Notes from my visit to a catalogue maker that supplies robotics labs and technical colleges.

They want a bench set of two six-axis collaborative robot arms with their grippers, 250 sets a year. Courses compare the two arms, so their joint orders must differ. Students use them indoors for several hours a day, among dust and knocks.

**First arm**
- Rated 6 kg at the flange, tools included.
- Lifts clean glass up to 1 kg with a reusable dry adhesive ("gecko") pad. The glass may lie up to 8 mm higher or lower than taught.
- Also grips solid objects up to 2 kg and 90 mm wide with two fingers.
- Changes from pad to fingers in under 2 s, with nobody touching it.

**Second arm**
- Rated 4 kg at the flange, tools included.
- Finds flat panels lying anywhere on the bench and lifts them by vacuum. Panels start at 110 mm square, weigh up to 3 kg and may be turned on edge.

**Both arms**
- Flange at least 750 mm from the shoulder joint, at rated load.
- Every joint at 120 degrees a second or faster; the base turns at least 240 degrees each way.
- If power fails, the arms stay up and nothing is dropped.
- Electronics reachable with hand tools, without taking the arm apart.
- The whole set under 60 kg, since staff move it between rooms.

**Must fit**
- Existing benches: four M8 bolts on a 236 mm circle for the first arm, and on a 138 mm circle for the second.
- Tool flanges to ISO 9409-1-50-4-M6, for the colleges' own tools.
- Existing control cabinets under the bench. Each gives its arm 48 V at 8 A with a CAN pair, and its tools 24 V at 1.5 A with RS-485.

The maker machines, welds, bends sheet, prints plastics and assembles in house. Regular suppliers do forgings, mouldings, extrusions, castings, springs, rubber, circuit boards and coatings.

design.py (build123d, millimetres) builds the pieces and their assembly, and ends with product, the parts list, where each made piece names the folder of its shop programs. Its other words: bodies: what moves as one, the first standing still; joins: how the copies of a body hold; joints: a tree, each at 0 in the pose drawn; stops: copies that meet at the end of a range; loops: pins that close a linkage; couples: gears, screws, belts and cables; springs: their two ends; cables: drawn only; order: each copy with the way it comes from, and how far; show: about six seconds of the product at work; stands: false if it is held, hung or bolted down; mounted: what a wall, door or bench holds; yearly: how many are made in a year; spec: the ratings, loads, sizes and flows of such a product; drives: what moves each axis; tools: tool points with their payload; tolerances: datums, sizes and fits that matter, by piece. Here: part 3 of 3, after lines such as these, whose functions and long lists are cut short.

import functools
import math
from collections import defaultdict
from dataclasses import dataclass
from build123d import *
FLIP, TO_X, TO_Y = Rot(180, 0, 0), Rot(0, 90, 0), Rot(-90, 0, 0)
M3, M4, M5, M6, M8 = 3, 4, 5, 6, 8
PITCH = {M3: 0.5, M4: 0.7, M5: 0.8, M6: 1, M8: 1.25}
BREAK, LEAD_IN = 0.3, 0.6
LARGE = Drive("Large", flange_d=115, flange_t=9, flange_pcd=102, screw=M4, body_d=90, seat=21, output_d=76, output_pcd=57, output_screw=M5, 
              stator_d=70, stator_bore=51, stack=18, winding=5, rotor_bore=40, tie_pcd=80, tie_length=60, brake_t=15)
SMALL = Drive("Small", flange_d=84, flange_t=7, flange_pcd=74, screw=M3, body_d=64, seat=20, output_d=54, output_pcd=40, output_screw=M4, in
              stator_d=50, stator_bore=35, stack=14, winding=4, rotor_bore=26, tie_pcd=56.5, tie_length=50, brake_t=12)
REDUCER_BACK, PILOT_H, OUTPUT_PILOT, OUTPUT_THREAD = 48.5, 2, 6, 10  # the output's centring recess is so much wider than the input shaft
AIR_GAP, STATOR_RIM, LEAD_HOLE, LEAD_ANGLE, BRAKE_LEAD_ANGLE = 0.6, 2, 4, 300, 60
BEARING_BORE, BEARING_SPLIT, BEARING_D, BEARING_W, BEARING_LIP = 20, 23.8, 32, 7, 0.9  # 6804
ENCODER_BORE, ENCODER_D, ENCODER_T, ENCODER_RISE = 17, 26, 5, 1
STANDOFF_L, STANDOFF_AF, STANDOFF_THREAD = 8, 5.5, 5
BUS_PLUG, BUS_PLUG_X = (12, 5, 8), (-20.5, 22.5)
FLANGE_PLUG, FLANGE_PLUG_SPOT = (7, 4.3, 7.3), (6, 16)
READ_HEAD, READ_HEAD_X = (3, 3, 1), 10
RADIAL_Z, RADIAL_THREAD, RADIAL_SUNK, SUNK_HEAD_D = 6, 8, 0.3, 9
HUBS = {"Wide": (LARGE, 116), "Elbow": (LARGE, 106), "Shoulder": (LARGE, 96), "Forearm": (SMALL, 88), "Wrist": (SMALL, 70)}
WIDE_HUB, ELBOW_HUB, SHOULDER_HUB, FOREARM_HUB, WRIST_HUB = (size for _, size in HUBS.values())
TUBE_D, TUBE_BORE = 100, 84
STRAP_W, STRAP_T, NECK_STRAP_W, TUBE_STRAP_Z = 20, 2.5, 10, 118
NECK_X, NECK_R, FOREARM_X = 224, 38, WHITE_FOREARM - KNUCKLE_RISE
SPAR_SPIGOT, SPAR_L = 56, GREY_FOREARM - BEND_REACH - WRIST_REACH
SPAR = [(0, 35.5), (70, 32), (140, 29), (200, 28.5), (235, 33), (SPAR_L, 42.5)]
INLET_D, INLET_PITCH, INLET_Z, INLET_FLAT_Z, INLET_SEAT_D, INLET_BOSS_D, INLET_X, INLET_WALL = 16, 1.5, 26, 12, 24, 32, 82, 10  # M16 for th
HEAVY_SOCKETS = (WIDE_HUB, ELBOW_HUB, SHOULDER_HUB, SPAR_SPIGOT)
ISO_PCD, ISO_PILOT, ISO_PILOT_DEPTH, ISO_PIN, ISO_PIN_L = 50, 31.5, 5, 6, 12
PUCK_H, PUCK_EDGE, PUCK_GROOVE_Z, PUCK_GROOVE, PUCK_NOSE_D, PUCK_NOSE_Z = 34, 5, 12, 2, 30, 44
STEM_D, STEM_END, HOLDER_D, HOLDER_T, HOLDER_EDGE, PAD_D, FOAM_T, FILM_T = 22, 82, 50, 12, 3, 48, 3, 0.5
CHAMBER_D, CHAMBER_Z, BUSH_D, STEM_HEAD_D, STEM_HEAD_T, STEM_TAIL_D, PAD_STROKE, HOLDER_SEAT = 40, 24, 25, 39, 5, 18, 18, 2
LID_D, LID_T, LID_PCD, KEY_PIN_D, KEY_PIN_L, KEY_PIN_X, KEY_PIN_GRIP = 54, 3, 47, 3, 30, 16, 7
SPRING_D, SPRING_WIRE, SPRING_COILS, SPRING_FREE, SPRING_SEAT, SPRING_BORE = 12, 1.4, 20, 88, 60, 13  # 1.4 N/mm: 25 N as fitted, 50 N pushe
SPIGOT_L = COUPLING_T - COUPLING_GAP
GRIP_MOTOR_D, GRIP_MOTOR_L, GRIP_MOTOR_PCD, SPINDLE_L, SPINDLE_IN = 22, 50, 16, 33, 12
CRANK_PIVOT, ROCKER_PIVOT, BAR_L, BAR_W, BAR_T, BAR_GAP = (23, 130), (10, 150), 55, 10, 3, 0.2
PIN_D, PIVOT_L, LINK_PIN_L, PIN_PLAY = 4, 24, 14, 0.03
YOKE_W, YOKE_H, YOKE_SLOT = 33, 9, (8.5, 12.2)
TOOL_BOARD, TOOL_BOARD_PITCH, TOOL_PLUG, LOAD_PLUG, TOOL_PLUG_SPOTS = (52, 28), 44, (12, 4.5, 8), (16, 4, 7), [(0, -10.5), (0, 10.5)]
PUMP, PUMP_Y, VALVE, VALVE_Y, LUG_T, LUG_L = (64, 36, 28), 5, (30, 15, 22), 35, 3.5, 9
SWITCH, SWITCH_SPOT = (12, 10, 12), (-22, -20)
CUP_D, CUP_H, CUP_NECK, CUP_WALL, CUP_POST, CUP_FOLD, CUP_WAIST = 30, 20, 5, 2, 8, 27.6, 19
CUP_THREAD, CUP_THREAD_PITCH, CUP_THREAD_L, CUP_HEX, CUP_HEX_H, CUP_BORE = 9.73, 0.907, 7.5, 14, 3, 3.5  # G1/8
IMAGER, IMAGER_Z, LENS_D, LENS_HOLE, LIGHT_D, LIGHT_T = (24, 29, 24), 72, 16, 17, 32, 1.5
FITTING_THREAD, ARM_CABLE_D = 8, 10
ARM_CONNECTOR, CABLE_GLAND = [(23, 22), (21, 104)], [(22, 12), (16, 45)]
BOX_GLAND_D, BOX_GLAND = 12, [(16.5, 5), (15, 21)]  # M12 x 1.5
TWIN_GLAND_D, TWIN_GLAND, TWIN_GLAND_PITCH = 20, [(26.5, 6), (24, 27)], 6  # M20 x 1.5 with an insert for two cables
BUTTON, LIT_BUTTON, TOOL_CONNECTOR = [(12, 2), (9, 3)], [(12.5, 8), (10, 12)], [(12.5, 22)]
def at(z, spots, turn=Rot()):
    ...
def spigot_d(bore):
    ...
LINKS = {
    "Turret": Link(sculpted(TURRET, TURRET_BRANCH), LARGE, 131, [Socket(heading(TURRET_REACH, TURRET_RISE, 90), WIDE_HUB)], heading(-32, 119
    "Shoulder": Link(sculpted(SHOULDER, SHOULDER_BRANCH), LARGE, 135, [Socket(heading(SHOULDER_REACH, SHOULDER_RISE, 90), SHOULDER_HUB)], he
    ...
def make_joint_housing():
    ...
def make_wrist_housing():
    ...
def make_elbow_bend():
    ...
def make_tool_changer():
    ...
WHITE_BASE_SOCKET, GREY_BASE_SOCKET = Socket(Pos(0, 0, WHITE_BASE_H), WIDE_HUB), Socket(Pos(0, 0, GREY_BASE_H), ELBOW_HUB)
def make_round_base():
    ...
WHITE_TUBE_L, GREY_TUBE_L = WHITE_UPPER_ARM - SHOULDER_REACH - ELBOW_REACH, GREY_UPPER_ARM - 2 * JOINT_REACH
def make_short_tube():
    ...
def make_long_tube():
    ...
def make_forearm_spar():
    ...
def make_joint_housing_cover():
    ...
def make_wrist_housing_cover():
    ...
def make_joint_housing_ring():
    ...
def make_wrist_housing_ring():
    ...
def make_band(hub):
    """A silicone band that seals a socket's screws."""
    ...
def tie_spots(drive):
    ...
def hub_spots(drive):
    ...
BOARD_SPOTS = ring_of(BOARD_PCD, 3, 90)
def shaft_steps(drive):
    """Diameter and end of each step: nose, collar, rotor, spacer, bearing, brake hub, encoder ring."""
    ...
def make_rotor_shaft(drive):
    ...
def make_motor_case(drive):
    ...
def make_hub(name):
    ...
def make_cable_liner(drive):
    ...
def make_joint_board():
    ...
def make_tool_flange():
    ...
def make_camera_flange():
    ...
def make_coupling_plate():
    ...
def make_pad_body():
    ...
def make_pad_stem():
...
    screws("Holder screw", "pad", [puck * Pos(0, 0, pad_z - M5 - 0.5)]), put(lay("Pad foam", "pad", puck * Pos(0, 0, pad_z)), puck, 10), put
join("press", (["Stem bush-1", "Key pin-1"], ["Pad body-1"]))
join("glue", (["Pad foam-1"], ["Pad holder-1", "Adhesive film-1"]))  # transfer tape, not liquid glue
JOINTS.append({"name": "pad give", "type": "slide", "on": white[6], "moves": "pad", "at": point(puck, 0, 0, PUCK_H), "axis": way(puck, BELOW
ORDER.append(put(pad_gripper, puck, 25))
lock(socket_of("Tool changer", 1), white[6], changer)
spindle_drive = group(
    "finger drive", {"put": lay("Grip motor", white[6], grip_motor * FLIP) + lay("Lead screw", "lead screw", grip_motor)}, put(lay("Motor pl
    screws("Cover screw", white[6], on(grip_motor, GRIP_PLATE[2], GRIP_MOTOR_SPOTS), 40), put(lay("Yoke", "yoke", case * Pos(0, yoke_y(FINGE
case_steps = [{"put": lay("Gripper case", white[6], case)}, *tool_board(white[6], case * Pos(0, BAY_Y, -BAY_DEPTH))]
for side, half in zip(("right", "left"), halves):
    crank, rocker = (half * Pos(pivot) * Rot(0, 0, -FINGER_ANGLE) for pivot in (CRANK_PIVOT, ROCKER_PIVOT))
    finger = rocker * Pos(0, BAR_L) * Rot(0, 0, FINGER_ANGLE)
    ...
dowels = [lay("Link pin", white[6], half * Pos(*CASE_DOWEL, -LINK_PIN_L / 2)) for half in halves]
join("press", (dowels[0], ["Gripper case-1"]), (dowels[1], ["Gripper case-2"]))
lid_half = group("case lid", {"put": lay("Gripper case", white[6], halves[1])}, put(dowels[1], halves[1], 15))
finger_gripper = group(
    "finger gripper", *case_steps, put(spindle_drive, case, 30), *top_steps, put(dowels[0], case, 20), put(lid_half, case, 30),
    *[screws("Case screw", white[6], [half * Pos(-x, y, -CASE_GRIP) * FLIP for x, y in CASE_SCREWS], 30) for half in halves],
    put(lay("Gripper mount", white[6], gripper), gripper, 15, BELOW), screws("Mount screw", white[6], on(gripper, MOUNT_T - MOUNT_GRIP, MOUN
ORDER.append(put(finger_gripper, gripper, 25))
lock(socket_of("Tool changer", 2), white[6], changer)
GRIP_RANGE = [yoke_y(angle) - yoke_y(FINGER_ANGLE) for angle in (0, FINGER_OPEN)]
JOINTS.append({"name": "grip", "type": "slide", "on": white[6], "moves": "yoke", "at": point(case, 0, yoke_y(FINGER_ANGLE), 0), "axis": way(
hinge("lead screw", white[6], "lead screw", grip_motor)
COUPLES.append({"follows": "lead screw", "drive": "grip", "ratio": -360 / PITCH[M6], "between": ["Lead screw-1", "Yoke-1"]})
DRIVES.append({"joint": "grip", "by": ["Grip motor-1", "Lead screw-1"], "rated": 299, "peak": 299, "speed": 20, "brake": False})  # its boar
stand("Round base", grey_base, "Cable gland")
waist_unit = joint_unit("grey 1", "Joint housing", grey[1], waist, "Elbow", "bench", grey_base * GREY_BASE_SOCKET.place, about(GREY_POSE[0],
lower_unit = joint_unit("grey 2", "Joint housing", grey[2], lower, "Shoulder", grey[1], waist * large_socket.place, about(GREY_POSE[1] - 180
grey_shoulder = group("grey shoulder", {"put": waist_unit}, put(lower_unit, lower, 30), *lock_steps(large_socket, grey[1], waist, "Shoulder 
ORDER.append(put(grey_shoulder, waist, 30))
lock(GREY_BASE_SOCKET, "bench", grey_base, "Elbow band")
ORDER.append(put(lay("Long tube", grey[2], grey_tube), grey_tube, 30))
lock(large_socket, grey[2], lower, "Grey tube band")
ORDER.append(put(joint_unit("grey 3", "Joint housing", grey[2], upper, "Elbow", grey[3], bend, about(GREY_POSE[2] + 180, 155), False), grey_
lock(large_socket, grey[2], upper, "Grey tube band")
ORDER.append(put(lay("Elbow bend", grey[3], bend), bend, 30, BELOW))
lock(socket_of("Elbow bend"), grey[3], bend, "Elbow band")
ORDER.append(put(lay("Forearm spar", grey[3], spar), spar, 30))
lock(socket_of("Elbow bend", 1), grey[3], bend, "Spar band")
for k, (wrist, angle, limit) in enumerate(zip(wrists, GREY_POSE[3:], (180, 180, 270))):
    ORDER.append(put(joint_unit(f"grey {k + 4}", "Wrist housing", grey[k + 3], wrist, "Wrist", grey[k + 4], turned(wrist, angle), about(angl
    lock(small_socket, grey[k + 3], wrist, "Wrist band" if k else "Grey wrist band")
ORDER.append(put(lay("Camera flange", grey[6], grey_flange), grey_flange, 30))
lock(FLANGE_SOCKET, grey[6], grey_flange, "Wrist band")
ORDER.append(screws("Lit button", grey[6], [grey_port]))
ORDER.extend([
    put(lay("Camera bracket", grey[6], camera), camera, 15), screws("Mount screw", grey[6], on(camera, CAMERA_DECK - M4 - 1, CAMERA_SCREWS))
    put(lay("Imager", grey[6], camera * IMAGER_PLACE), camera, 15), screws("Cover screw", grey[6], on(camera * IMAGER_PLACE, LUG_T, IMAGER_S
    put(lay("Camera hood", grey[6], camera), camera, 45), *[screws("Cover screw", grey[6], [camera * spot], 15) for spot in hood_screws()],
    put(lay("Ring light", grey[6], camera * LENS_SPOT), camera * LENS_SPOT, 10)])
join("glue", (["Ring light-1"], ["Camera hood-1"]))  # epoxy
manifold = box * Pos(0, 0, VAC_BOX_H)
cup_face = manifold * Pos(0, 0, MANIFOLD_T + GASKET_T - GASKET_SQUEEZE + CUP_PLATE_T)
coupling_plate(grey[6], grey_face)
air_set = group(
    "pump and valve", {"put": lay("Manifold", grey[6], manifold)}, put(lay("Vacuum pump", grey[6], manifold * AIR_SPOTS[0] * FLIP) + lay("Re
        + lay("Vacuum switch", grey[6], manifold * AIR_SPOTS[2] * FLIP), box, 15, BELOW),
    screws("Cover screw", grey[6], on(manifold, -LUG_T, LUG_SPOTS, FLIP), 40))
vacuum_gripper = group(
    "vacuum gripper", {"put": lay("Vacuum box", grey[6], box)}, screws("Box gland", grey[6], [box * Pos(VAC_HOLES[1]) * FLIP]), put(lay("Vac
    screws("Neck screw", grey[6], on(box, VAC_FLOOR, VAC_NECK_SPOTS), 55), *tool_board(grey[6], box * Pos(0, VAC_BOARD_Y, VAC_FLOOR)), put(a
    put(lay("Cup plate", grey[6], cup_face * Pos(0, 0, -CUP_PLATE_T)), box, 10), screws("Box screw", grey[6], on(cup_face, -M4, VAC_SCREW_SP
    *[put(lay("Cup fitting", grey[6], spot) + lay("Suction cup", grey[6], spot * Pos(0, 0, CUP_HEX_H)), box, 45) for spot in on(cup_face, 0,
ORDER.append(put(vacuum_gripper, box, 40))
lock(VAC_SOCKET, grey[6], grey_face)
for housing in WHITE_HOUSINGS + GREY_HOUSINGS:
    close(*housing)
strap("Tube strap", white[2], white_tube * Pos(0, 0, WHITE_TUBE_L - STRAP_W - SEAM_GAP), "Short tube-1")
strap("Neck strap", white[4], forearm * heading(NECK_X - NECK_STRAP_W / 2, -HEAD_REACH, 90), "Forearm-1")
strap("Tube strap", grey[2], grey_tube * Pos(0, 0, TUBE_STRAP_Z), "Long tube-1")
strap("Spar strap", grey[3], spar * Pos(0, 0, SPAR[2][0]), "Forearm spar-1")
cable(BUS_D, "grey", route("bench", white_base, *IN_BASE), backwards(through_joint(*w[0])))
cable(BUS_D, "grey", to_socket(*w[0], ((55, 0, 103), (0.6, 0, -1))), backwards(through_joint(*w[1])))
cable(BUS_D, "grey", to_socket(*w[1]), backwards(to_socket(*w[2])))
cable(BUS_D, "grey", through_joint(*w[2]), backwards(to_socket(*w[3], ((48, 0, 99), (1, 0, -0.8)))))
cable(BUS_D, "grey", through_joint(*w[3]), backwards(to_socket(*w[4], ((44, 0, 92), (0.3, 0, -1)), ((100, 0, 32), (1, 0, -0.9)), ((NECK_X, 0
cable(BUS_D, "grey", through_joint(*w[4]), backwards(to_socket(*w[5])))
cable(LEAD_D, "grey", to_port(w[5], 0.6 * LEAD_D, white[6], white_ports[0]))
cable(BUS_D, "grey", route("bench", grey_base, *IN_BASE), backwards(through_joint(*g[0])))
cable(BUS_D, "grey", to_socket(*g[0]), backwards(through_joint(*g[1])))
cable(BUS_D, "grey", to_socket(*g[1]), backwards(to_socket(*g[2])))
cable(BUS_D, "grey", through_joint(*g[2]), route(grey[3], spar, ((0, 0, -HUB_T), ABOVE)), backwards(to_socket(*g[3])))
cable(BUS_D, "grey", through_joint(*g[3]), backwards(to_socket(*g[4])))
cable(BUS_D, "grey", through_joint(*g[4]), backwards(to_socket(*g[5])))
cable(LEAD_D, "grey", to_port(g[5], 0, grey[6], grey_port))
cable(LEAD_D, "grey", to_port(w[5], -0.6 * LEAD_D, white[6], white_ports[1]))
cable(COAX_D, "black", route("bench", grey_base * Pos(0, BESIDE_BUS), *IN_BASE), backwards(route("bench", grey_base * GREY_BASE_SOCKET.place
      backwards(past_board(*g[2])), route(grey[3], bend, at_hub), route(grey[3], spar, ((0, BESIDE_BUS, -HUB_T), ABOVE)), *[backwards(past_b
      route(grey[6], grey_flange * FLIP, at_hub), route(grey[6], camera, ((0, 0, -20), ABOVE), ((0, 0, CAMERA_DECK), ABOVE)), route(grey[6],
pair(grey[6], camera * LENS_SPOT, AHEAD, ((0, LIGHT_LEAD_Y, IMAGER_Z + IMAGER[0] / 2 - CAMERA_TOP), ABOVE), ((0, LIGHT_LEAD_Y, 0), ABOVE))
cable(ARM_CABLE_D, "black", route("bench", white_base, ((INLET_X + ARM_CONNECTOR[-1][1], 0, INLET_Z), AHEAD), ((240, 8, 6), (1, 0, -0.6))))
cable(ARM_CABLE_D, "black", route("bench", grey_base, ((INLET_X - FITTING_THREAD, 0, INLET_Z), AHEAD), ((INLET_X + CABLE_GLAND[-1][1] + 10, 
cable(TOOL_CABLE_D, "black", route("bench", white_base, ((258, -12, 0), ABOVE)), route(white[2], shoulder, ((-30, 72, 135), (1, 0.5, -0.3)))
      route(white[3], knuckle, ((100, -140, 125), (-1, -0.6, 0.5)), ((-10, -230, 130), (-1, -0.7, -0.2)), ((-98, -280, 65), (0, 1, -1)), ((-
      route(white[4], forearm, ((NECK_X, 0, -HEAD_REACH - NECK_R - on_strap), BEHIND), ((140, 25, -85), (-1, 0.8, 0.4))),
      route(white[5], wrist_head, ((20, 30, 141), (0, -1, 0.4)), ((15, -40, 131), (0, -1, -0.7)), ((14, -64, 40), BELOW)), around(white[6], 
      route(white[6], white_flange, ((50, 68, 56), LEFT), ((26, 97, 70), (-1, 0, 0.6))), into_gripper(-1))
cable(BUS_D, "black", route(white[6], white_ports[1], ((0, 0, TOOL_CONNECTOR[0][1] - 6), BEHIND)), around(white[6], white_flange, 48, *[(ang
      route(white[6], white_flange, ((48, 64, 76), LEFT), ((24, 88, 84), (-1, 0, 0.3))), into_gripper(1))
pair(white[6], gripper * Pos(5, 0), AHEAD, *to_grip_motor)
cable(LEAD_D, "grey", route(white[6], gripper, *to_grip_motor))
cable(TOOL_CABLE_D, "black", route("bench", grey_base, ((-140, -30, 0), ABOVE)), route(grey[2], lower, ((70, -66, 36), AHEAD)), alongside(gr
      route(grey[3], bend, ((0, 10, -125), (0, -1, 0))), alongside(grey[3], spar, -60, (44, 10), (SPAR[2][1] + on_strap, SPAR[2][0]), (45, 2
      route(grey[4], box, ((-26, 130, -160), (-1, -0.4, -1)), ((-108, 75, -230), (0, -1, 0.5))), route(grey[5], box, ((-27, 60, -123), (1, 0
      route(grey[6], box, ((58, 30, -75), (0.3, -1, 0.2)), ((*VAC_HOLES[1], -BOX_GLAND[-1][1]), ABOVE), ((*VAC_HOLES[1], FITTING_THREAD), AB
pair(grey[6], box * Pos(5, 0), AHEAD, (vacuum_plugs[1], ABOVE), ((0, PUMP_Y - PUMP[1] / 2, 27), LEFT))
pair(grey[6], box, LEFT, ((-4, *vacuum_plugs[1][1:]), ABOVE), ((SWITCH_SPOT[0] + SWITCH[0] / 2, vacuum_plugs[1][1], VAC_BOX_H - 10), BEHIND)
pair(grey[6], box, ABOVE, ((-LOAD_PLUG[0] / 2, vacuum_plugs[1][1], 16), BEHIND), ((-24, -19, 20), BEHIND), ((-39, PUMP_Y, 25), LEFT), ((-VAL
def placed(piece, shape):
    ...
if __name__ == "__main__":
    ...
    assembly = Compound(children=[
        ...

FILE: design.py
        *placed("Short tube", make_short_tube()),  # Short tube
        *placed("Tool flange", make_tool_flange()),  # Tool flange
        *placed("Round base", make_round_base()),  # Round base
        *placed("Joint housing", make_joint_housing()),  # Joint housing
        *placed("Joint housing ring", make_joint_housing_ring()),  # Joint housing ring
        *placed("Joint housing cover", make_joint_housing_cover()),  # Joint housing cover
        *placed("Wrist housing", make_wrist_housing()),  # Wrist housing
        *placed("Wrist housing ring", make_wrist_housing_ring()),  # Wrist housing ring
        *placed("Wrist housing cover", make_wrist_housing_cover()),  # Wrist housing cover
        *placed("Long tube", make_long_tube()),  # Long tube
        *placed("Elbow bend", make_elbow_bend()),  # Elbow bend
        *placed("Forearm spar", make_forearm_spar()),  # Forearm spar
        *placed("Camera flange", make_camera_flange()),  # Camera flange
        *placed("Wide band", make_band(WIDE_HUB)),  # Wide band
        *placed("Forearm band", make_band(FOREARM_HUB)),  # Forearm band
        *placed("Elbow band", make_band(ELBOW_HUB)),  # Elbow band
        *placed("Shoulder band", make_band(SHOULDER_HUB)),  # Shoulder band
        *placed("Black tube band", make_band(SHOULDER_HUB)),  # Black tube band
        *placed("Grey tube band", make_band(SHOULDER_HUB)),  # Grey tube band
        *placed("Wrist band", make_band(WRIST_HUB)),  # Wrist band
        *placed("Black wrist band", make_band(WRIST_HUB)),  # Black wrist band
        *placed("Grey wrist band", make_band(WRIST_HUB)),  # Grey wrist band
        *placed("Spar band", make_band(SPAR_SPIGOT)),  # Spar band
        *placed("Wide hub", make_hub("Wide")),  # Wide hub
        *placed("Elbow hub", make_hub("Elbow")),  # Elbow hub
        *placed("Shoulder hub", make_hub("Shoulder")),  # Shoulder hub
        *placed("Forearm hub", make_hub("Forearm")),  # Forearm hub
        *placed("Wrist hub", make_hub("Wrist")),  # Wrist hub
        *placed("Cable liner", make_cable_liner(SMALL)),  # Cable liner
        *placed("Long cable liner", make_cable_liner(LARGE)),  # Long cable liner
        *placed("Joint board", make_joint_board()),  # Joint board
        *placed("Large rotor shaft", make_rotor_shaft(LARGE)),  # Large rotor shaft
        *placed("Large motor case", make_motor_case(LARGE)),  # Large motor case
        *placed("Large reducer", make_reducer(LARGE)),  # Large reducer
        *placed("Large reducer output", make_reducer_output(LARGE)),  # Large reducer output
        *placed("Large reducer input", make_reducer_input(LARGE)),  # Large reducer input
        *placed("Large stator", make_stator(LARGE)),  # Large stator
        *placed("Large rotor", make_ring(LARGE.rotor_bore, LARGE.stator_bore - 2 * AIR_GAP, LARGE.stack)),  # Large rotor
        *placed("Large brake", make_brake(LARGE)),  # Large brake
        *placed("Large brake hub", make_brake_hub(LARGE)),  # Large brake hub
        *placed("Large tie screw", make_cap_screw(M4, 60)),  # Large tie screw
        *placed("Large flange screw", make_cap_screw(M4, 16)),  # Large flange screw
        *placed("Large hub screw", make_cap_screw(M5, 12)),  # Large hub screw
        *placed("Small rotor shaft", make_rotor_shaft(SMALL)),  # Small rotor shaft
        *placed("Small motor case", make_motor_case(SMALL)),  # Small motor case
        *placed("Small reducer", make_reducer(SMALL)),  # Small reducer
        *placed("Small reducer output", make_reducer_output(SMALL)),  # Small reducer output
        *placed("Small reducer input", make_reducer_input(SMALL)),  # Small reducer input
        *placed("Small stator", make_stator(SMALL)),  # Small stator
        *placed("Small rotor", make_ring(SMALL.rotor_bore, SMALL.stator_bore - 2 * AIR_GAP, SMALL.stack)),  # Small rotor
        *placed("Small brake", make_brake(SMALL)),  # Small brake
        *placed("Small brake hub", make_brake_hub(SMALL)),  # Small brake hub
        *placed("Small tie screw", make_cap_screw(M3, 50)),  # Small tie screw
        *placed("Small flange screw", make_cap_screw(M3, 12)),  # Small flange screw
        *placed("Small hub screw", make_cap_screw(M4, 12)),  # Small hub screw
        *placed("Bearing inner ring", make_ring(BEARING_BORE, BEARING_SPLIT, BEARING_W)),  # Bearing inner ring
        *placed("Bearing outer ring", make_ring(BEARING_SPLIT + 0.5, BEARING_D, BEARING_W, BREAK)),  # Bearing outer ring
        *placed("Encoder ring", make_ring(ENCODER_BORE, ENCODER_D, ENCODER_T)),  # Encoder ring
        *placed("Output encoder disc", make_code_disc()),  # Output encoder disc
        *placed("Output encoder head", make_block(READ_HEAD)),  # Output encoder head
        *placed("Bus plug", make_block(BUS_PLUG)),  # Bus plug
        *placed("Flange plug", make_block(FLANGE_PLUG)),  # Flange plug
        *placed("Standoff", make_standoff(STANDOFF_L)),  # Standoff
        *placed("Arm connector", make_fitting(INLET_D, ARM_CONNECTOR)),  # Arm connector
        *placed("Cable gland", make_fitting(INLET_D, CABLE_GLAND, ARM_CABLE_D)),  # Cable gland
        *placed("Guide button", make_fitting(M8, BUTTON)),  # Guide button
        *placed("Lit button", make_fitting(M8, LIT_BUTTON)),  # Lit button
        *placed("Tool connector", make_fitting(M8, TOOL_CONNECTOR)),  # Tool connector
        *placed("Tube strap", make_strap(TUBE_D)),  # Tube strap
        *placed("Neck strap", make_strap(2 * NECK_R, NECK_STRAP_W)),  # Neck strap
        *placed("Spar strap", make_strap(2 * SPAR[2][1])),  # Spar strap
        *placed("Coupling plate", make_coupling_plate()),  # Coupling plate
        *placed("Tool changer", make_tool_changer()),  # Tool changer
        *placed("Pad body", make_pad_body()),  # Pad body
        *placed("Pad stem", make_pad_stem()),  # Pad stem
        *placed("Pad holder", make_pad_holder()),  # Pad holder
        *placed("Pad lid", make_pad_lid()),  # Pad lid
        *placed("Pad spring", make_ring(SPRING_D - 2 * SPRING_WIRE, SPRING_D, SPRING_SEAT + SPIGOT_L)),  # Pad spring
        *placed("Pad foam", make_pad_foam()),  # Pad foam
        *placed("Adhesive film", make_ring(0, PAD_D, FILM_T)),  # Adhesive film
        *placed("Stem bush", make_ring(STEM_D, BUSH_D, PUCK_NOSE_Z - CHAMBER_Z, BREAK)),  # Stem bush
        *placed("Key pin", make_ring(0, KEY_PIN_D, KEY_PIN_L, BREAK)),  # Key pin
        *placed("Gripper mount", make_gripper_mount()),  # Gripper mount
        *placed("Gripper case", make_gripper_case()),  # Gripper case
        *placed("Motor plate", make_motor_plate()),  # Motor plate
        *placed("Yoke", make_yoke()),  # Yoke
        *placed("Crank bar", make_crank_bar()),  # Crank bar
        *placed("Rocker bar", make_rocker_bar()),  # Rocker bar
        *placed("Finger", make_finger()),  # Finger
        *placed("Finger pad", make_finger_pad()),  # Finger pad
        *placed("Tool board", make_tool_board()),  # Tool board
        *placed("Grip motor", make_grip_motor()),  # Grip motor
        *placed("Lead screw", make_lead_screw()),  # Lead screw
        *placed("Tool plug", make_block(TOOL_PLUG)),  # Tool plug
        *placed("Load plug", make_block(LOAD_PLUG)),  # Load plug
        *placed("Twin gland", make_twin_gland()),  # Twin gland
        *placed("Box gland", make_fitting(BOX_GLAND_D, BOX_GLAND, TOOL_CABLE_D)),  # Box gland
        *placed("Pivot pin", make_ring(0, PIN_D, PIVOT_L, BREAK)),  # Pivot pin
        *placed("Link pin", make_ring(0, PIN_D, LINK_PIN_L, BREAK)),  # Link pin
        *placed("Flange pin", make_ring(0, ISO_PIN, ISO_PIN_L, BREAK)),  # Flange pin
        *placed("Vacuum neck", make_vacuum_neck()),  # Vacuum neck
        *placed("Vacuum box", make_vacuum_box()),  # Vacuum box
        *placed("Manifold", make_manifold()),  # Manifold
        *placed("Cup plate", make_cup_plate()),  # Cup plate
        *placed("Camera bracket", make_camera_bracket()),  # Camera bracket
        *placed("Plenum gasket", make_plenum_gasket()),  # Plenum gasket
        *placed("Camera hood", make_camera_hood()),  # Camera hood
        *placed("Vacuum pump", make_lugged_unit(PUMP)),  # Vacuum pump
        *placed("Release valve", make_lugged_unit(VALVE)),  # Release valve
        *placed("Vacuum switch", make_lugged_unit(SWITCH)),  # Vacuum switch
        *placed("Cup fitting", make_cup_fitting()),  # Cup fitting
        *placed("Suction cup", make_cup()),  # Suction cup
        *placed("Imager", make_imager()),  # Imager
        *placed("Ring light", make_ring(LENS_HOLE, LIGHT_D, LIGHT_T)),  # Ring light
        *placed("Socket screw", make_sunk_screw(12)),  # Socket screw
        *placed("Coupling screw", make_sunk_screw(10)),  # Coupling screw
        *placed("Board screw", make_cap_screw(M3, 6)),  # Board screw
        *placed("Cover screw", make_cap_screw(M3, 8)),  # Cover screw
        *placed("Cap screw", make_cap_screw(M3, 12)),  # Cap screw
        *placed("Case screw", make_cap_screw(M3, 16)),  # Case screw
        *placed("Neck screw", make_cap_screw(M4, 12)),  # Neck screw
        *placed("Mount screw", make_cap_screw(M4, 16)),  # Mount screw
        *placed("Box screw", make_cap_screw(M4, 25)),  # Box screw
        *placed("Holder screw", make_cap_screw(M5, 12)),  # Holder screw
        *placed("Flange bolt", make_cap_screw(M6, 16)),  # Flange bolt
    ])


def tapped(d, spots, depth):
    return [{"male": False, "d": d, "pitch": PITCH[d], "from": point(spot), "to": point(spot, 0, 0, -depth)} for spot in spots]


def male(d, pitch, length):
    return [{"male": True, "d": d, "pitch": pitch, "from": [0, 0, 0], "to": [0, 0, -length]}]


def shaft_fits(drive):
    """The seats of the reducer's input and of the bearing."""
    nose, _, _, _, bearing, *_ = shaft_steps(drive)
    return {"features": [{"at": [d / 2, 0, end - BEARING_W / 2], "size": "js6"} for d, end in (nose, bearing)]}


def seat_fits(size, *seats):
    """One band for the bores or spigots of heavy sockets, each given as (mouth, diameter)."""
    return {"features": [{"at": point(mouth, d / 2, 0, -RADIAL_Z), "size": size} for mouth, d in seats]}


def heavy_fits():
    sockets = {"Square base": [WHITE_BASE_SOCKET], "Round base": [GREY_BASE_SOCKET], **{name: link.sockets for name, link in LINKS.items()}}
    tube = spigot_d(SHOULDER_HUB)
    return {
        **{name: seat_fits("H7", *[(socket.place, socket.bore) for socket in bores]) for name, bores in sockets.items() if bores[0].bore in HEAVY_SOCKETS},
        **{f"{name} hub": seat_fits("js6", (Location(), spigot_d(d))) for name, (_, d) in HUBS.items() if d in HEAVY_SOCKETS},
        **{name: seat_fits("js6", (Location(), tube), (Pos(0, 0, length) * FLIP, tube)) for name, length in (("Short tube", WHITE_TUBE_L), ("Long tube", GREY_TUBE_L))},
        "Forearm spar": seat_fits("js7", (Location(), spigot_d(SPAR_SPIGOT))),
    }


def pose(white_angles, grey_angles):
    return {f"{arm} {k + 1}": angle for arm, angles in (("white", white_angles), ("grey", grey_angles)) for k, angle in enumerate(angles)}


def made(folder, material, finish, threads=()):
    return {"folder": folder, "material": material, "finish": finish, **({"threads": threads} if threads else {})}


def unit(name, material, finish, grams, threads=()):
    return {"bought": name, "material": material, "finish": finish, "grams": grams, **({"threads": threads} if threads else {})}


ALUMINIUM, CAST = "aluminium 6061-T6", "aluminium A356"
WHITE_PAINT, WHITE_PLASTIC, GREY_PAINT, SILVER_PAINT = "#f1f2ef paint", "#f1f2ef plastic", "#505351 paint", "#a9aca8 paint"
LARGE_REDUCER = "strain wave reducer, hollow unit 25, 100 to 1, 67 N m, bore 29, crossed roller output bearing, tapped motor flange"
SMALL_REDUCER = "strain wave reducer, hollow unit 17, 100 to 1, 24 N m, bore 19, crossed roller output bearing, tapped motor flange"
LARGE_MOTOR, SMALL_MOTOR = "frameless motor kit 70 x 18, 48 V, 1.25 N m, 2400 rpm", "frameless motor kit 50 x 14, 48 V, 0.42 N m, 3800 rpm"
LARGE_BRAKE, SMALL_BRAKE = "slim spring-applied brake 1.5 N m, 24 V, bore 18, 89 x 15", "slim spring-applied brake 0.5 N m, 24 V, bore 18, 63 x 12"
GRIP_MOTOR = "planetary gear motor 22 mm, 24 V, 1.5 A, 0.22 N m, 1200 rpm, with encoder, thrust bearing and lead screw M6 x 1"
SUCTION_CUP = "silicone suction cup 30 with bellows, on a G1/8 male fitting, 24 N"

product = {
    "name": "Two collaborative robot arms with pad, finger and vacuum grippers",
    "yearly": 250,
    "stands": False,
    "mounted": ["Square base-1", "Round base-1"],  # each by four M8 bolts of the bench
    "pieces": {
        "Square base": made("square_base", CAST, SILVER_PAINT),
        "Turret": made("turret", CAST, WHITE_PAINT),
        "Turret cover": made("turret_cover", "ABS", WHITE_PLASTIC),
        "Shoulder": made("shoulder", CAST, WHITE_PAINT),
        "Shoulder cover": made("shoulder_cover", "ABS", WHITE_PLASTIC),
        "Elbow": made("elbow", CAST, WHITE_PAINT),
        "Elbow cover": made("elbow_cover", "ABS", WHITE_PLASTIC),
        "Knuckle": made("knuckle", CAST, WHITE_PAINT),
        "Knuckle cover": made("knuckle_cover", "ABS", WHITE_PLASTIC),
        "Forearm": made("forearm", CAST, WHITE_PAINT),
        "Forearm cover": made("forearm_cover", "ABS", WHITE_PLASTIC),
        "Wrist head": made("wrist_head", CAST, WHITE_PAINT),
        "Wrist head cover": made("wrist_head_cover", "ABS", WHITE_PLASTIC),
        "Short tube": made("short_tube", ALUMINIUM, "aluminium"),
        "Tool flange": made("tool_flange", ALUMINIUM, "aluminium"),
        "Round base": made("round_base", CAST, SILVER_PAINT),
        "Joint housing": made("joint_housing", CAST, GREY_PAINT),
        "Joint housing ring": made("joint_housing_ring", "aluminium 5052-H32", "aluminium"),
        "Joint housing cover": made("joint_housing_cover", "ABS", "#4c4e4d plastic"),
        "Wrist housing": made("wrist_housing", CAST, GREY_PAINT),
        "Wrist housing ring": made("wrist_housing_ring", "aluminium 5052-H32", "aluminium"),
        "Wrist housing cover": made("wrist_housing_cover", "ABS", "#4c4e4d plastic"),
        "Long tube": made("long_tube", ALUMINIUM, GREY_PAINT),
        "Elbow bend": made("elbow_bend", CAST, SILVER_PAINT),
        "Forearm spar": made("forearm_spar", CAST, "#646865 paint"),
        "Camera flange": made("camera_flange", ALUMINIUM, "aluminium"),
        "Wide band": made("wide_band", "silicone", "#e4e5e2 rubber"),
        "Forearm band": made("forearm_band", "silicone", "#f1f2ef rubber"),
        "Elbow band": made("elbow_band", "silicone", "#d5d7d4 rubber"),
        "Shoulder band": made("shoulder_band", "silicone", "#d5d7d4 rubber"),
        "Black tube band": made("shoulder_band", "silicone", "black rubber"),
        "Grey tube band": made("shoulder_band", "silicone", "#4c4e4d rubber"),
        "Wrist band": made("wrist_band", "silicone", "#c8cac7 rubber"),

        "Black wrist band": made("wrist_band", "silicone", "black rubber"),
        "Grey wrist band": made("wrist_band", "silicone", "#4c4e4d rubber"),
        "Spar band": made("spar_band", "silicone", "#3a3c3b rubber"),
        "Wide hub": made("wide_hub", ALUMINIUM, "aluminium"),
        "Elbow hub": made("elbow_hub", ALUMINIUM, "aluminium"),
        "Shoulder hub": made("shoulder_hub", ALUMINIUM, "aluminium"),
        "Forearm hub": made("forearm_hub", ALUMINIUM, "aluminium"),
        "Wrist hub": made("wrist_hub", ALUMINIUM, "aluminium"),
        "Cable liner": made("cable_liner", ALUMINIUM, "aluminium"),
        "Long cable liner": made("long_cable_liner", ALUMINIUM, "aluminium"),
        "Joint board": made("joint_board", "FR4", "green plastic"),
        "Large rotor shaft": made("large_rotor_shaft", "aluminium 7075-T6", "aluminium"),
        "Large motor case": made("large_motor_case", ALUMINIUM, "aluminium"),
        "Large reducer": unit(LARGE_REDUCER, "alloy steel", "grey steel", 1513, tapped(LARGE.screw, at(REDUCER_BACK, tie_spots(LARGE)), 2 * LARGE.screw)),
        "Large reducer output": unit(LARGE_REDUCER, "bearing steel", "bright steel", 420, tapped(LARGE.output_screw, at(0, hub_spots(LARGE), FLIP), OUTPUT_THREAD)),
        "Large reducer input": unit(LARGE_REDUCER, "alloy steel", "bright steel", 115),
        "Large stator": unit(LARGE_MOTOR, "laminated silicon steel", "copper", 273),
        "Large rotor": unit(LARGE_MOTOR, "steel ring with neodymium magnets", "nickel", 112),
        "Large brake": unit(LARGE_BRAKE, "mild steel S235", "zinc steel", 330, tapped(M3, at(LARGE.brake_t, BOARD_SPOTS), 2 * M3)),
        "Large brake hub": unit(LARGE_BRAKE, "steel", "steel", 35),
        "Large tie screw": {"bought": "ISO4762 M4x60"},
        "Large flange screw": {"bought": "ISO4762 M4x16"},
        "Large hub screw": {"bought": "ISO4762 M5x12"},
        "Small rotor shaft": made("small_rotor_shaft", "aluminium 7075-T6", "aluminium"),
        "Small motor case": made("small_motor_case", ALUMINIUM, "aluminium"),
        "Small reducer": unit(SMALL_REDUCER, "alloy steel", "grey steel", 736, tapped(SMALL.screw, at(REDUCER_BACK, tie_spots(SMALL)), 2 * SMALL.screw)),
        "Small reducer output": unit(SMALL_REDUCER, "bearing steel", "bright steel", 200, tapped(SMALL.output_screw, at(0, hub_spots(SMALL), FLIP), OUTPUT_THREAD)),
        "Small reducer input": unit(SMALL_REDUCER, "alloy steel", "bright steel", 64),
        "Small stator": unit(SMALL_MOTOR, "laminated silicon steel", "copper", 114),
        "Small rotor": unit(SMALL_MOTOR, "steel ring with neodymium magnets", "nickel", 49),
        "Small brake": unit(SMALL_BRAKE, "mild steel S235", "zinc steel", 150, tapped(M3, at(SMALL.brake_t, BOARD_SPOTS), 2 * M3)),
        "Small brake hub": unit(SMALL_BRAKE, "steel", "steel", 25),
        "Small tie screw": {"bought": "ISO4762 M3x50"},
        "Small flange screw": {"bought": "ISO4762 M3x12"},
        "Small hub screw": {"bought": "ISO4762 M4x12"},
        "Bearing inner ring": {"bought": "BEARING 6804"},
        "Bearing outer ring": {"bought": "BEARING 6804"},
        "Encoder ring": unit("magnetic encoder ring 26 x 17 x 5, N42SH, magnetised across", "neodymium", "nickel", 11),
        "Output encoder disc": unit("reflective code disc 25 of an absolute encoder, on a hub for 12", "aluminium", "aluminium", 2),
        "Output encoder head": unit("optical read head of an absolute encoder, 14 bit, SPI, 3.3 V, gap 1.5 to 2.5", "epoxy", "black plastic", 0.1),
        "Bus plug": unit("JST PHD connector, 10 ways, 3 A each, four to a pole, keyed, header with plug", "pa66", "white plastic", 1),
        "Flange plug": unit("JST GH connector, 3 ways, 1 A, keyed, header with plug", "pa66", "white plastic", 0.3),
        "Standoff": unit("male-female hexagon standoff M3 x 8 + 4, 5.5 across flats, brass", "brass", "brass", 1.6, male(M3, PITCH[M3], STANDOFF_THREAD - 1) + tapped(M3, [Pos(0, 0, STANDOFF_L)], STANDOFF_THREAD)),
        "Arm connector": unit("circular connector, 6 pins, 250 V, 20 A, panel socket M16 x 1.5 with its plug", "zinc", "#7c7e7c paint", 130, male(INLET_D, INLET_PITCH, FITTING_THREAD)),
        "Cable gland": unit("cable gland M16 x 1.5 with bend guard, for 10 mm cable", "pa6", "black plastic", 14, male(INLET_D, INLET_PITCH, FITTING_THREAD)),
        "Guide button": unit("push button M8 x 1, 24 V, 0.1 A", "brass", "black plastic", 5, male(M8, 1, FITTING_THREAD)),
        "Lit button": unit("lit push button M8 x 1, 24 V, 0.1 A, with a bare green LED", "brass", "#7fe0b8 plastic", 7, male(M8, 1, FITTING_THREAD)),
        "Tool connector": unit("circular connector M8, 8 pins, 30 V, 1.5 A, panel socket with its plug", "brass", "#4f7396 plastic", 14, male(M8, 1, FITTING_THREAD)),
        "Tube strap": unit("hook-and-loop cable strap", "fabric", "black fabric", 6),
        "Neck strap": unit("hook-and-loop cable strap", "fabric", "black fabric", 2),
        "Spar strap": unit("hook-and-loop cable strap", "fabric", "black fabric", 4),
        "Coupling plate": made("coupling_plate", ALUMINIUM, "aluminium"),
        "Tool changer": made("tool_changer", CAST, SILVER_PAINT),
        "Pad body": made("pad_body", ALUMINIUM, "aluminium"),
        "Pad stem": made("pad_stem", ALUMINIUM, "aluminium"),
        "Pad holder": made("pad_holder", ALUMINIUM, "aluminium"),
        "Pad lid": made("pad_lid", "aluminium 5052-H32", "aluminium"),
        "Pad spring": made("pad_spring", "stainless steel 304", "stainless steel"),
        "Pad foam": made("pad_foam", "foam", "#a9abaa rubber"),
        "Adhesive film": unit("dry adhesive film on PET foil, stalks 0.04, pull-off 25 kPa, die-cut 48", "PET", "#b9bcc0 plastic", 1.1),
        "Stem bush": unit("plain polymer bush 22 x 25 x 20, runs dry", "acetal (POM)", "grey plastic", 3),
        "Key pin": {"bought": "ISO2338 3x30"},
        "Gripper mount": made("gripper_mount", ALUMINIUM, "aluminium"),
        "Gripper case": made("gripper_case", ALUMINIUM, "aluminium"),
        "Motor plate": made("motor_plate", "aluminium 5052-H32", "aluminium"),
        "Yoke": made("yoke", "brass C360", "brass", tapped(M6, [Pos(0, YOKE_H / 2) * TO_Y], YOKE_H)),
        "Crank bar": made("crank_bar", "stainless steel 304", "stainless steel"),
        "Rocker bar": made("rocker_bar", "stainless steel 304", "stainless steel"),
        "Finger": made("finger", ALUMINIUM, "aluminium"),
        "Finger pad": made("finger_pad", "rubber NBR", "#2b2f36 rubber"),
        "Tool board": made("tool_board", "FR4", "green plastic"),
        "Grip motor": unit(GRIP_MOTOR, "steel", "steel", 110, tapped(M3, at(0, GRIP_MOTOR_SPOTS, FLIP), STANDOFF_THREAD)),
        "Lead screw": unit(GRIP_MOTOR, "stainless steel 303", "steel", 8, male(M6, PITCH[M6], -SPINDLE_L)),
        "Tool plug": unit("JST PH connector, 5 ways, 2 A, header with plug", "pa66", "white plastic", 0.7),
        "Load plug": unit("JST PH connector, 8 ways, 2 A, header with plug", "pa66", "white plastic", 1.1),
        "Twin gland": unit("cable gland M20 x 1.5 with an insert for two cables of 4 to 5 mm", "pa6", "black plastic", 12, male(TWIN_GLAND_D, INLET_PITCH, FITTING_THREAD)),
        "Box gland": unit("cable gland M12 x 1.5, for 5 mm cable", "pa6", "black plastic", 4, male(BOX_GLAND_D, INLET_PITCH, FITTING_THREAD)),
        "Pivot pin": {"bought": "ISO2338 4x24"},
        "Link pin": {"bought": "ISO2338 4x14"},
        "Flange pin": {"bought": "ISO2338 6x12"},
        "Vacuum neck": made("vacuum_neck", ALUMINIUM, "aluminium"),
        "Vacuum box": made("vacuum_box", ALUMINIUM, "aluminium"),
        "Manifold": made("manifold", ALUMINIUM, "aluminium"),
        "Cup plate": made("cup_plate", ALUMINIUM, "aluminium"),
        "Camera bracket": made("camera_bracket", ALUMINIUM, "aluminium"),
        "Plenum gasket": made("plenum_gasket", "rubber NBR", "grey rubber"),
        "Camera hood": made("camera_hood", "PA12", SILVER_PAINT),
        "Vacuum pump": unit("diaphragm vacuum pump 24 V 12 W, 6 l/min, 80% vacuum, manifold mount with port seal", "pps", "black plastic", 170),
        "Release valve": unit("solenoid vent valve 2/2, 24 V 2 W, normally shut, manifold mount with port seal", "pps", "black plastic", 30),
        "Vacuum switch": unit("vacuum switch, 24 V, adjustable, manifold mount with port seal", "pps", "black plastic", 8),
        "Cup fitting": unit(SUCTION_CUP, "brass", "nickel", 12.5, male(CUP_THREAD, CUP_THREAD_PITCH, CUP_THREAD_L)),
        "Suction cup": unit(SUCTION_CUP, "silicone rubber", "#eceeea rubber", 3.55),
        "Imager": unit("colour camera module 5 MP with autofocus lens, 2 W, power and serial video on one coax", "aluminium", "black plastic", 45),
        "Ring light": unit("LED ring light 32 x 17, white, 0.5 W", "PC", "white plastic", 3),
        "Socket screw": {"bought": "ISO10642 M4x12"},
        "Coupling screw": {"bought": "ISO10642 M4x10"},
        "Board screw": {"bought": "ISO4762 M3x6"},
        "Cover screw": {"bought": "ISO4762 M3x8"},
        "Cap screw": {"bought": "ISO4762 M3x12"},
        "Case screw": {"bought": "ISO4762 M3x16"},
        "Neck screw": {"bought": "ISO4762 M4x12"},
        "Mount screw": {"bought": "ISO4762 M4x16"},
        "Box screw": {"bought": "ISO4762 M4x25"},
        "Holder screw": {"bought": "ISO4762 M5x12"},
        "Flange bolt": {"bought": "ISO4762 M6x16"},
    },
    "bodies": dict(BODIES),
    "joins": JOINS,
    "joints": JOINTS,
    "couples": COUPLES,
    "loops": LOOPS,
    "stops": [
        {"joint": "pad give", "at": 0, "between": ["Pad stem-1", "Pad body-1"]},
        {"joint": "pad give", "at": PAD_STROKE, "between": ["Pad stem-1", "Pad lid-1"]},
        {"joint": "grip", "at": GRIP_RANGE[0], "between": ["Finger pad-1", "Finger pad-2"]},
    ],
    "springs": [{"copy": "Pad spring-1", "from": [white[6], point(puck, 0, 0, -SPIGOT_L)], "to": ["pad", point(puck, 0, 0, SPRING_SEAT)]}],
    "drives": DRIVES,
    # The arms carry 6 and 4 kg with their tools
    "tools": [
        {"on": "Pad holder-1", "at": point(puck, 0, 0, pad_z + FOAM_T + FILM_T), "payload_kg": 1},
        {"on": "Gripper case-1", "at": point(gripper, 0, 0, ROCKER_PIVOT[1] + BAR_L), "payload_kg": 2},
        {"on": "Cup plate-1", "at": point(cup_face, 0, 0, CUP_HEX_H + CUP_H), "payload_kg": 3},
    ],
    "tolerances": {f"{drive.name} rotor shaft": shaft_fits(drive) for drive in (LARGE, SMALL)} | heavy_fits(),
    "cables": CABLES,
    "order": ORDER,
    "show": [
        {"move": {**pose((0, -3, 26, 6, 0, -27), (46, -5, -31, -36, -180, 90)), "grip": GRIP_RANGE[1]}, "seconds": 1.4},
        {"move": pose((3, -30, 39, -8, -15, -16), (49, 13, -19, -6, -180, 90)), "seconds": 0.8},
        {"move": pose((0, -12, 47, 6, 0, -27), (46, -5, -31, -36, -180, 90)), "seconds": 0.7},
        {"move": pose((-21, -12, 47, 11, -1, 138), (79, -5, -24, -28, -180, 0)), "seconds": 1.2},
        {"move": pose((-19, -19, 41, 2, -12, 149), (79, 13, -19, -6, -180, 0)), "seconds": 0.7},
        {"move": {"grip": GRIP_RANGE[0]}, "seconds": 0.9},
        {"move": pose((-21, -12, 47, 11, -1, 0), (46, -5, -31, -36, -90, 90)), "seconds": 1.1},
        {"move": {**pose([0] * 6, [0] * 6), "grip": 0}, "seconds": 1},
    ],
    "spec": {
        "grams": 52100, "volts": 48, "watts": 700, "mates": [["Tool flange-1", "PCD 50"], ["Camera flange-1", "PCD 50"]],
        "flows": [{"of": "air", "bar": 0.8, "in": point(cup_face, 0, 0, CUP_HEX_H), "out": point(manifold * AIR_SPOTS[0], 0, 0, 1), "bore": 3}],  # below the air's pressure
    },
}
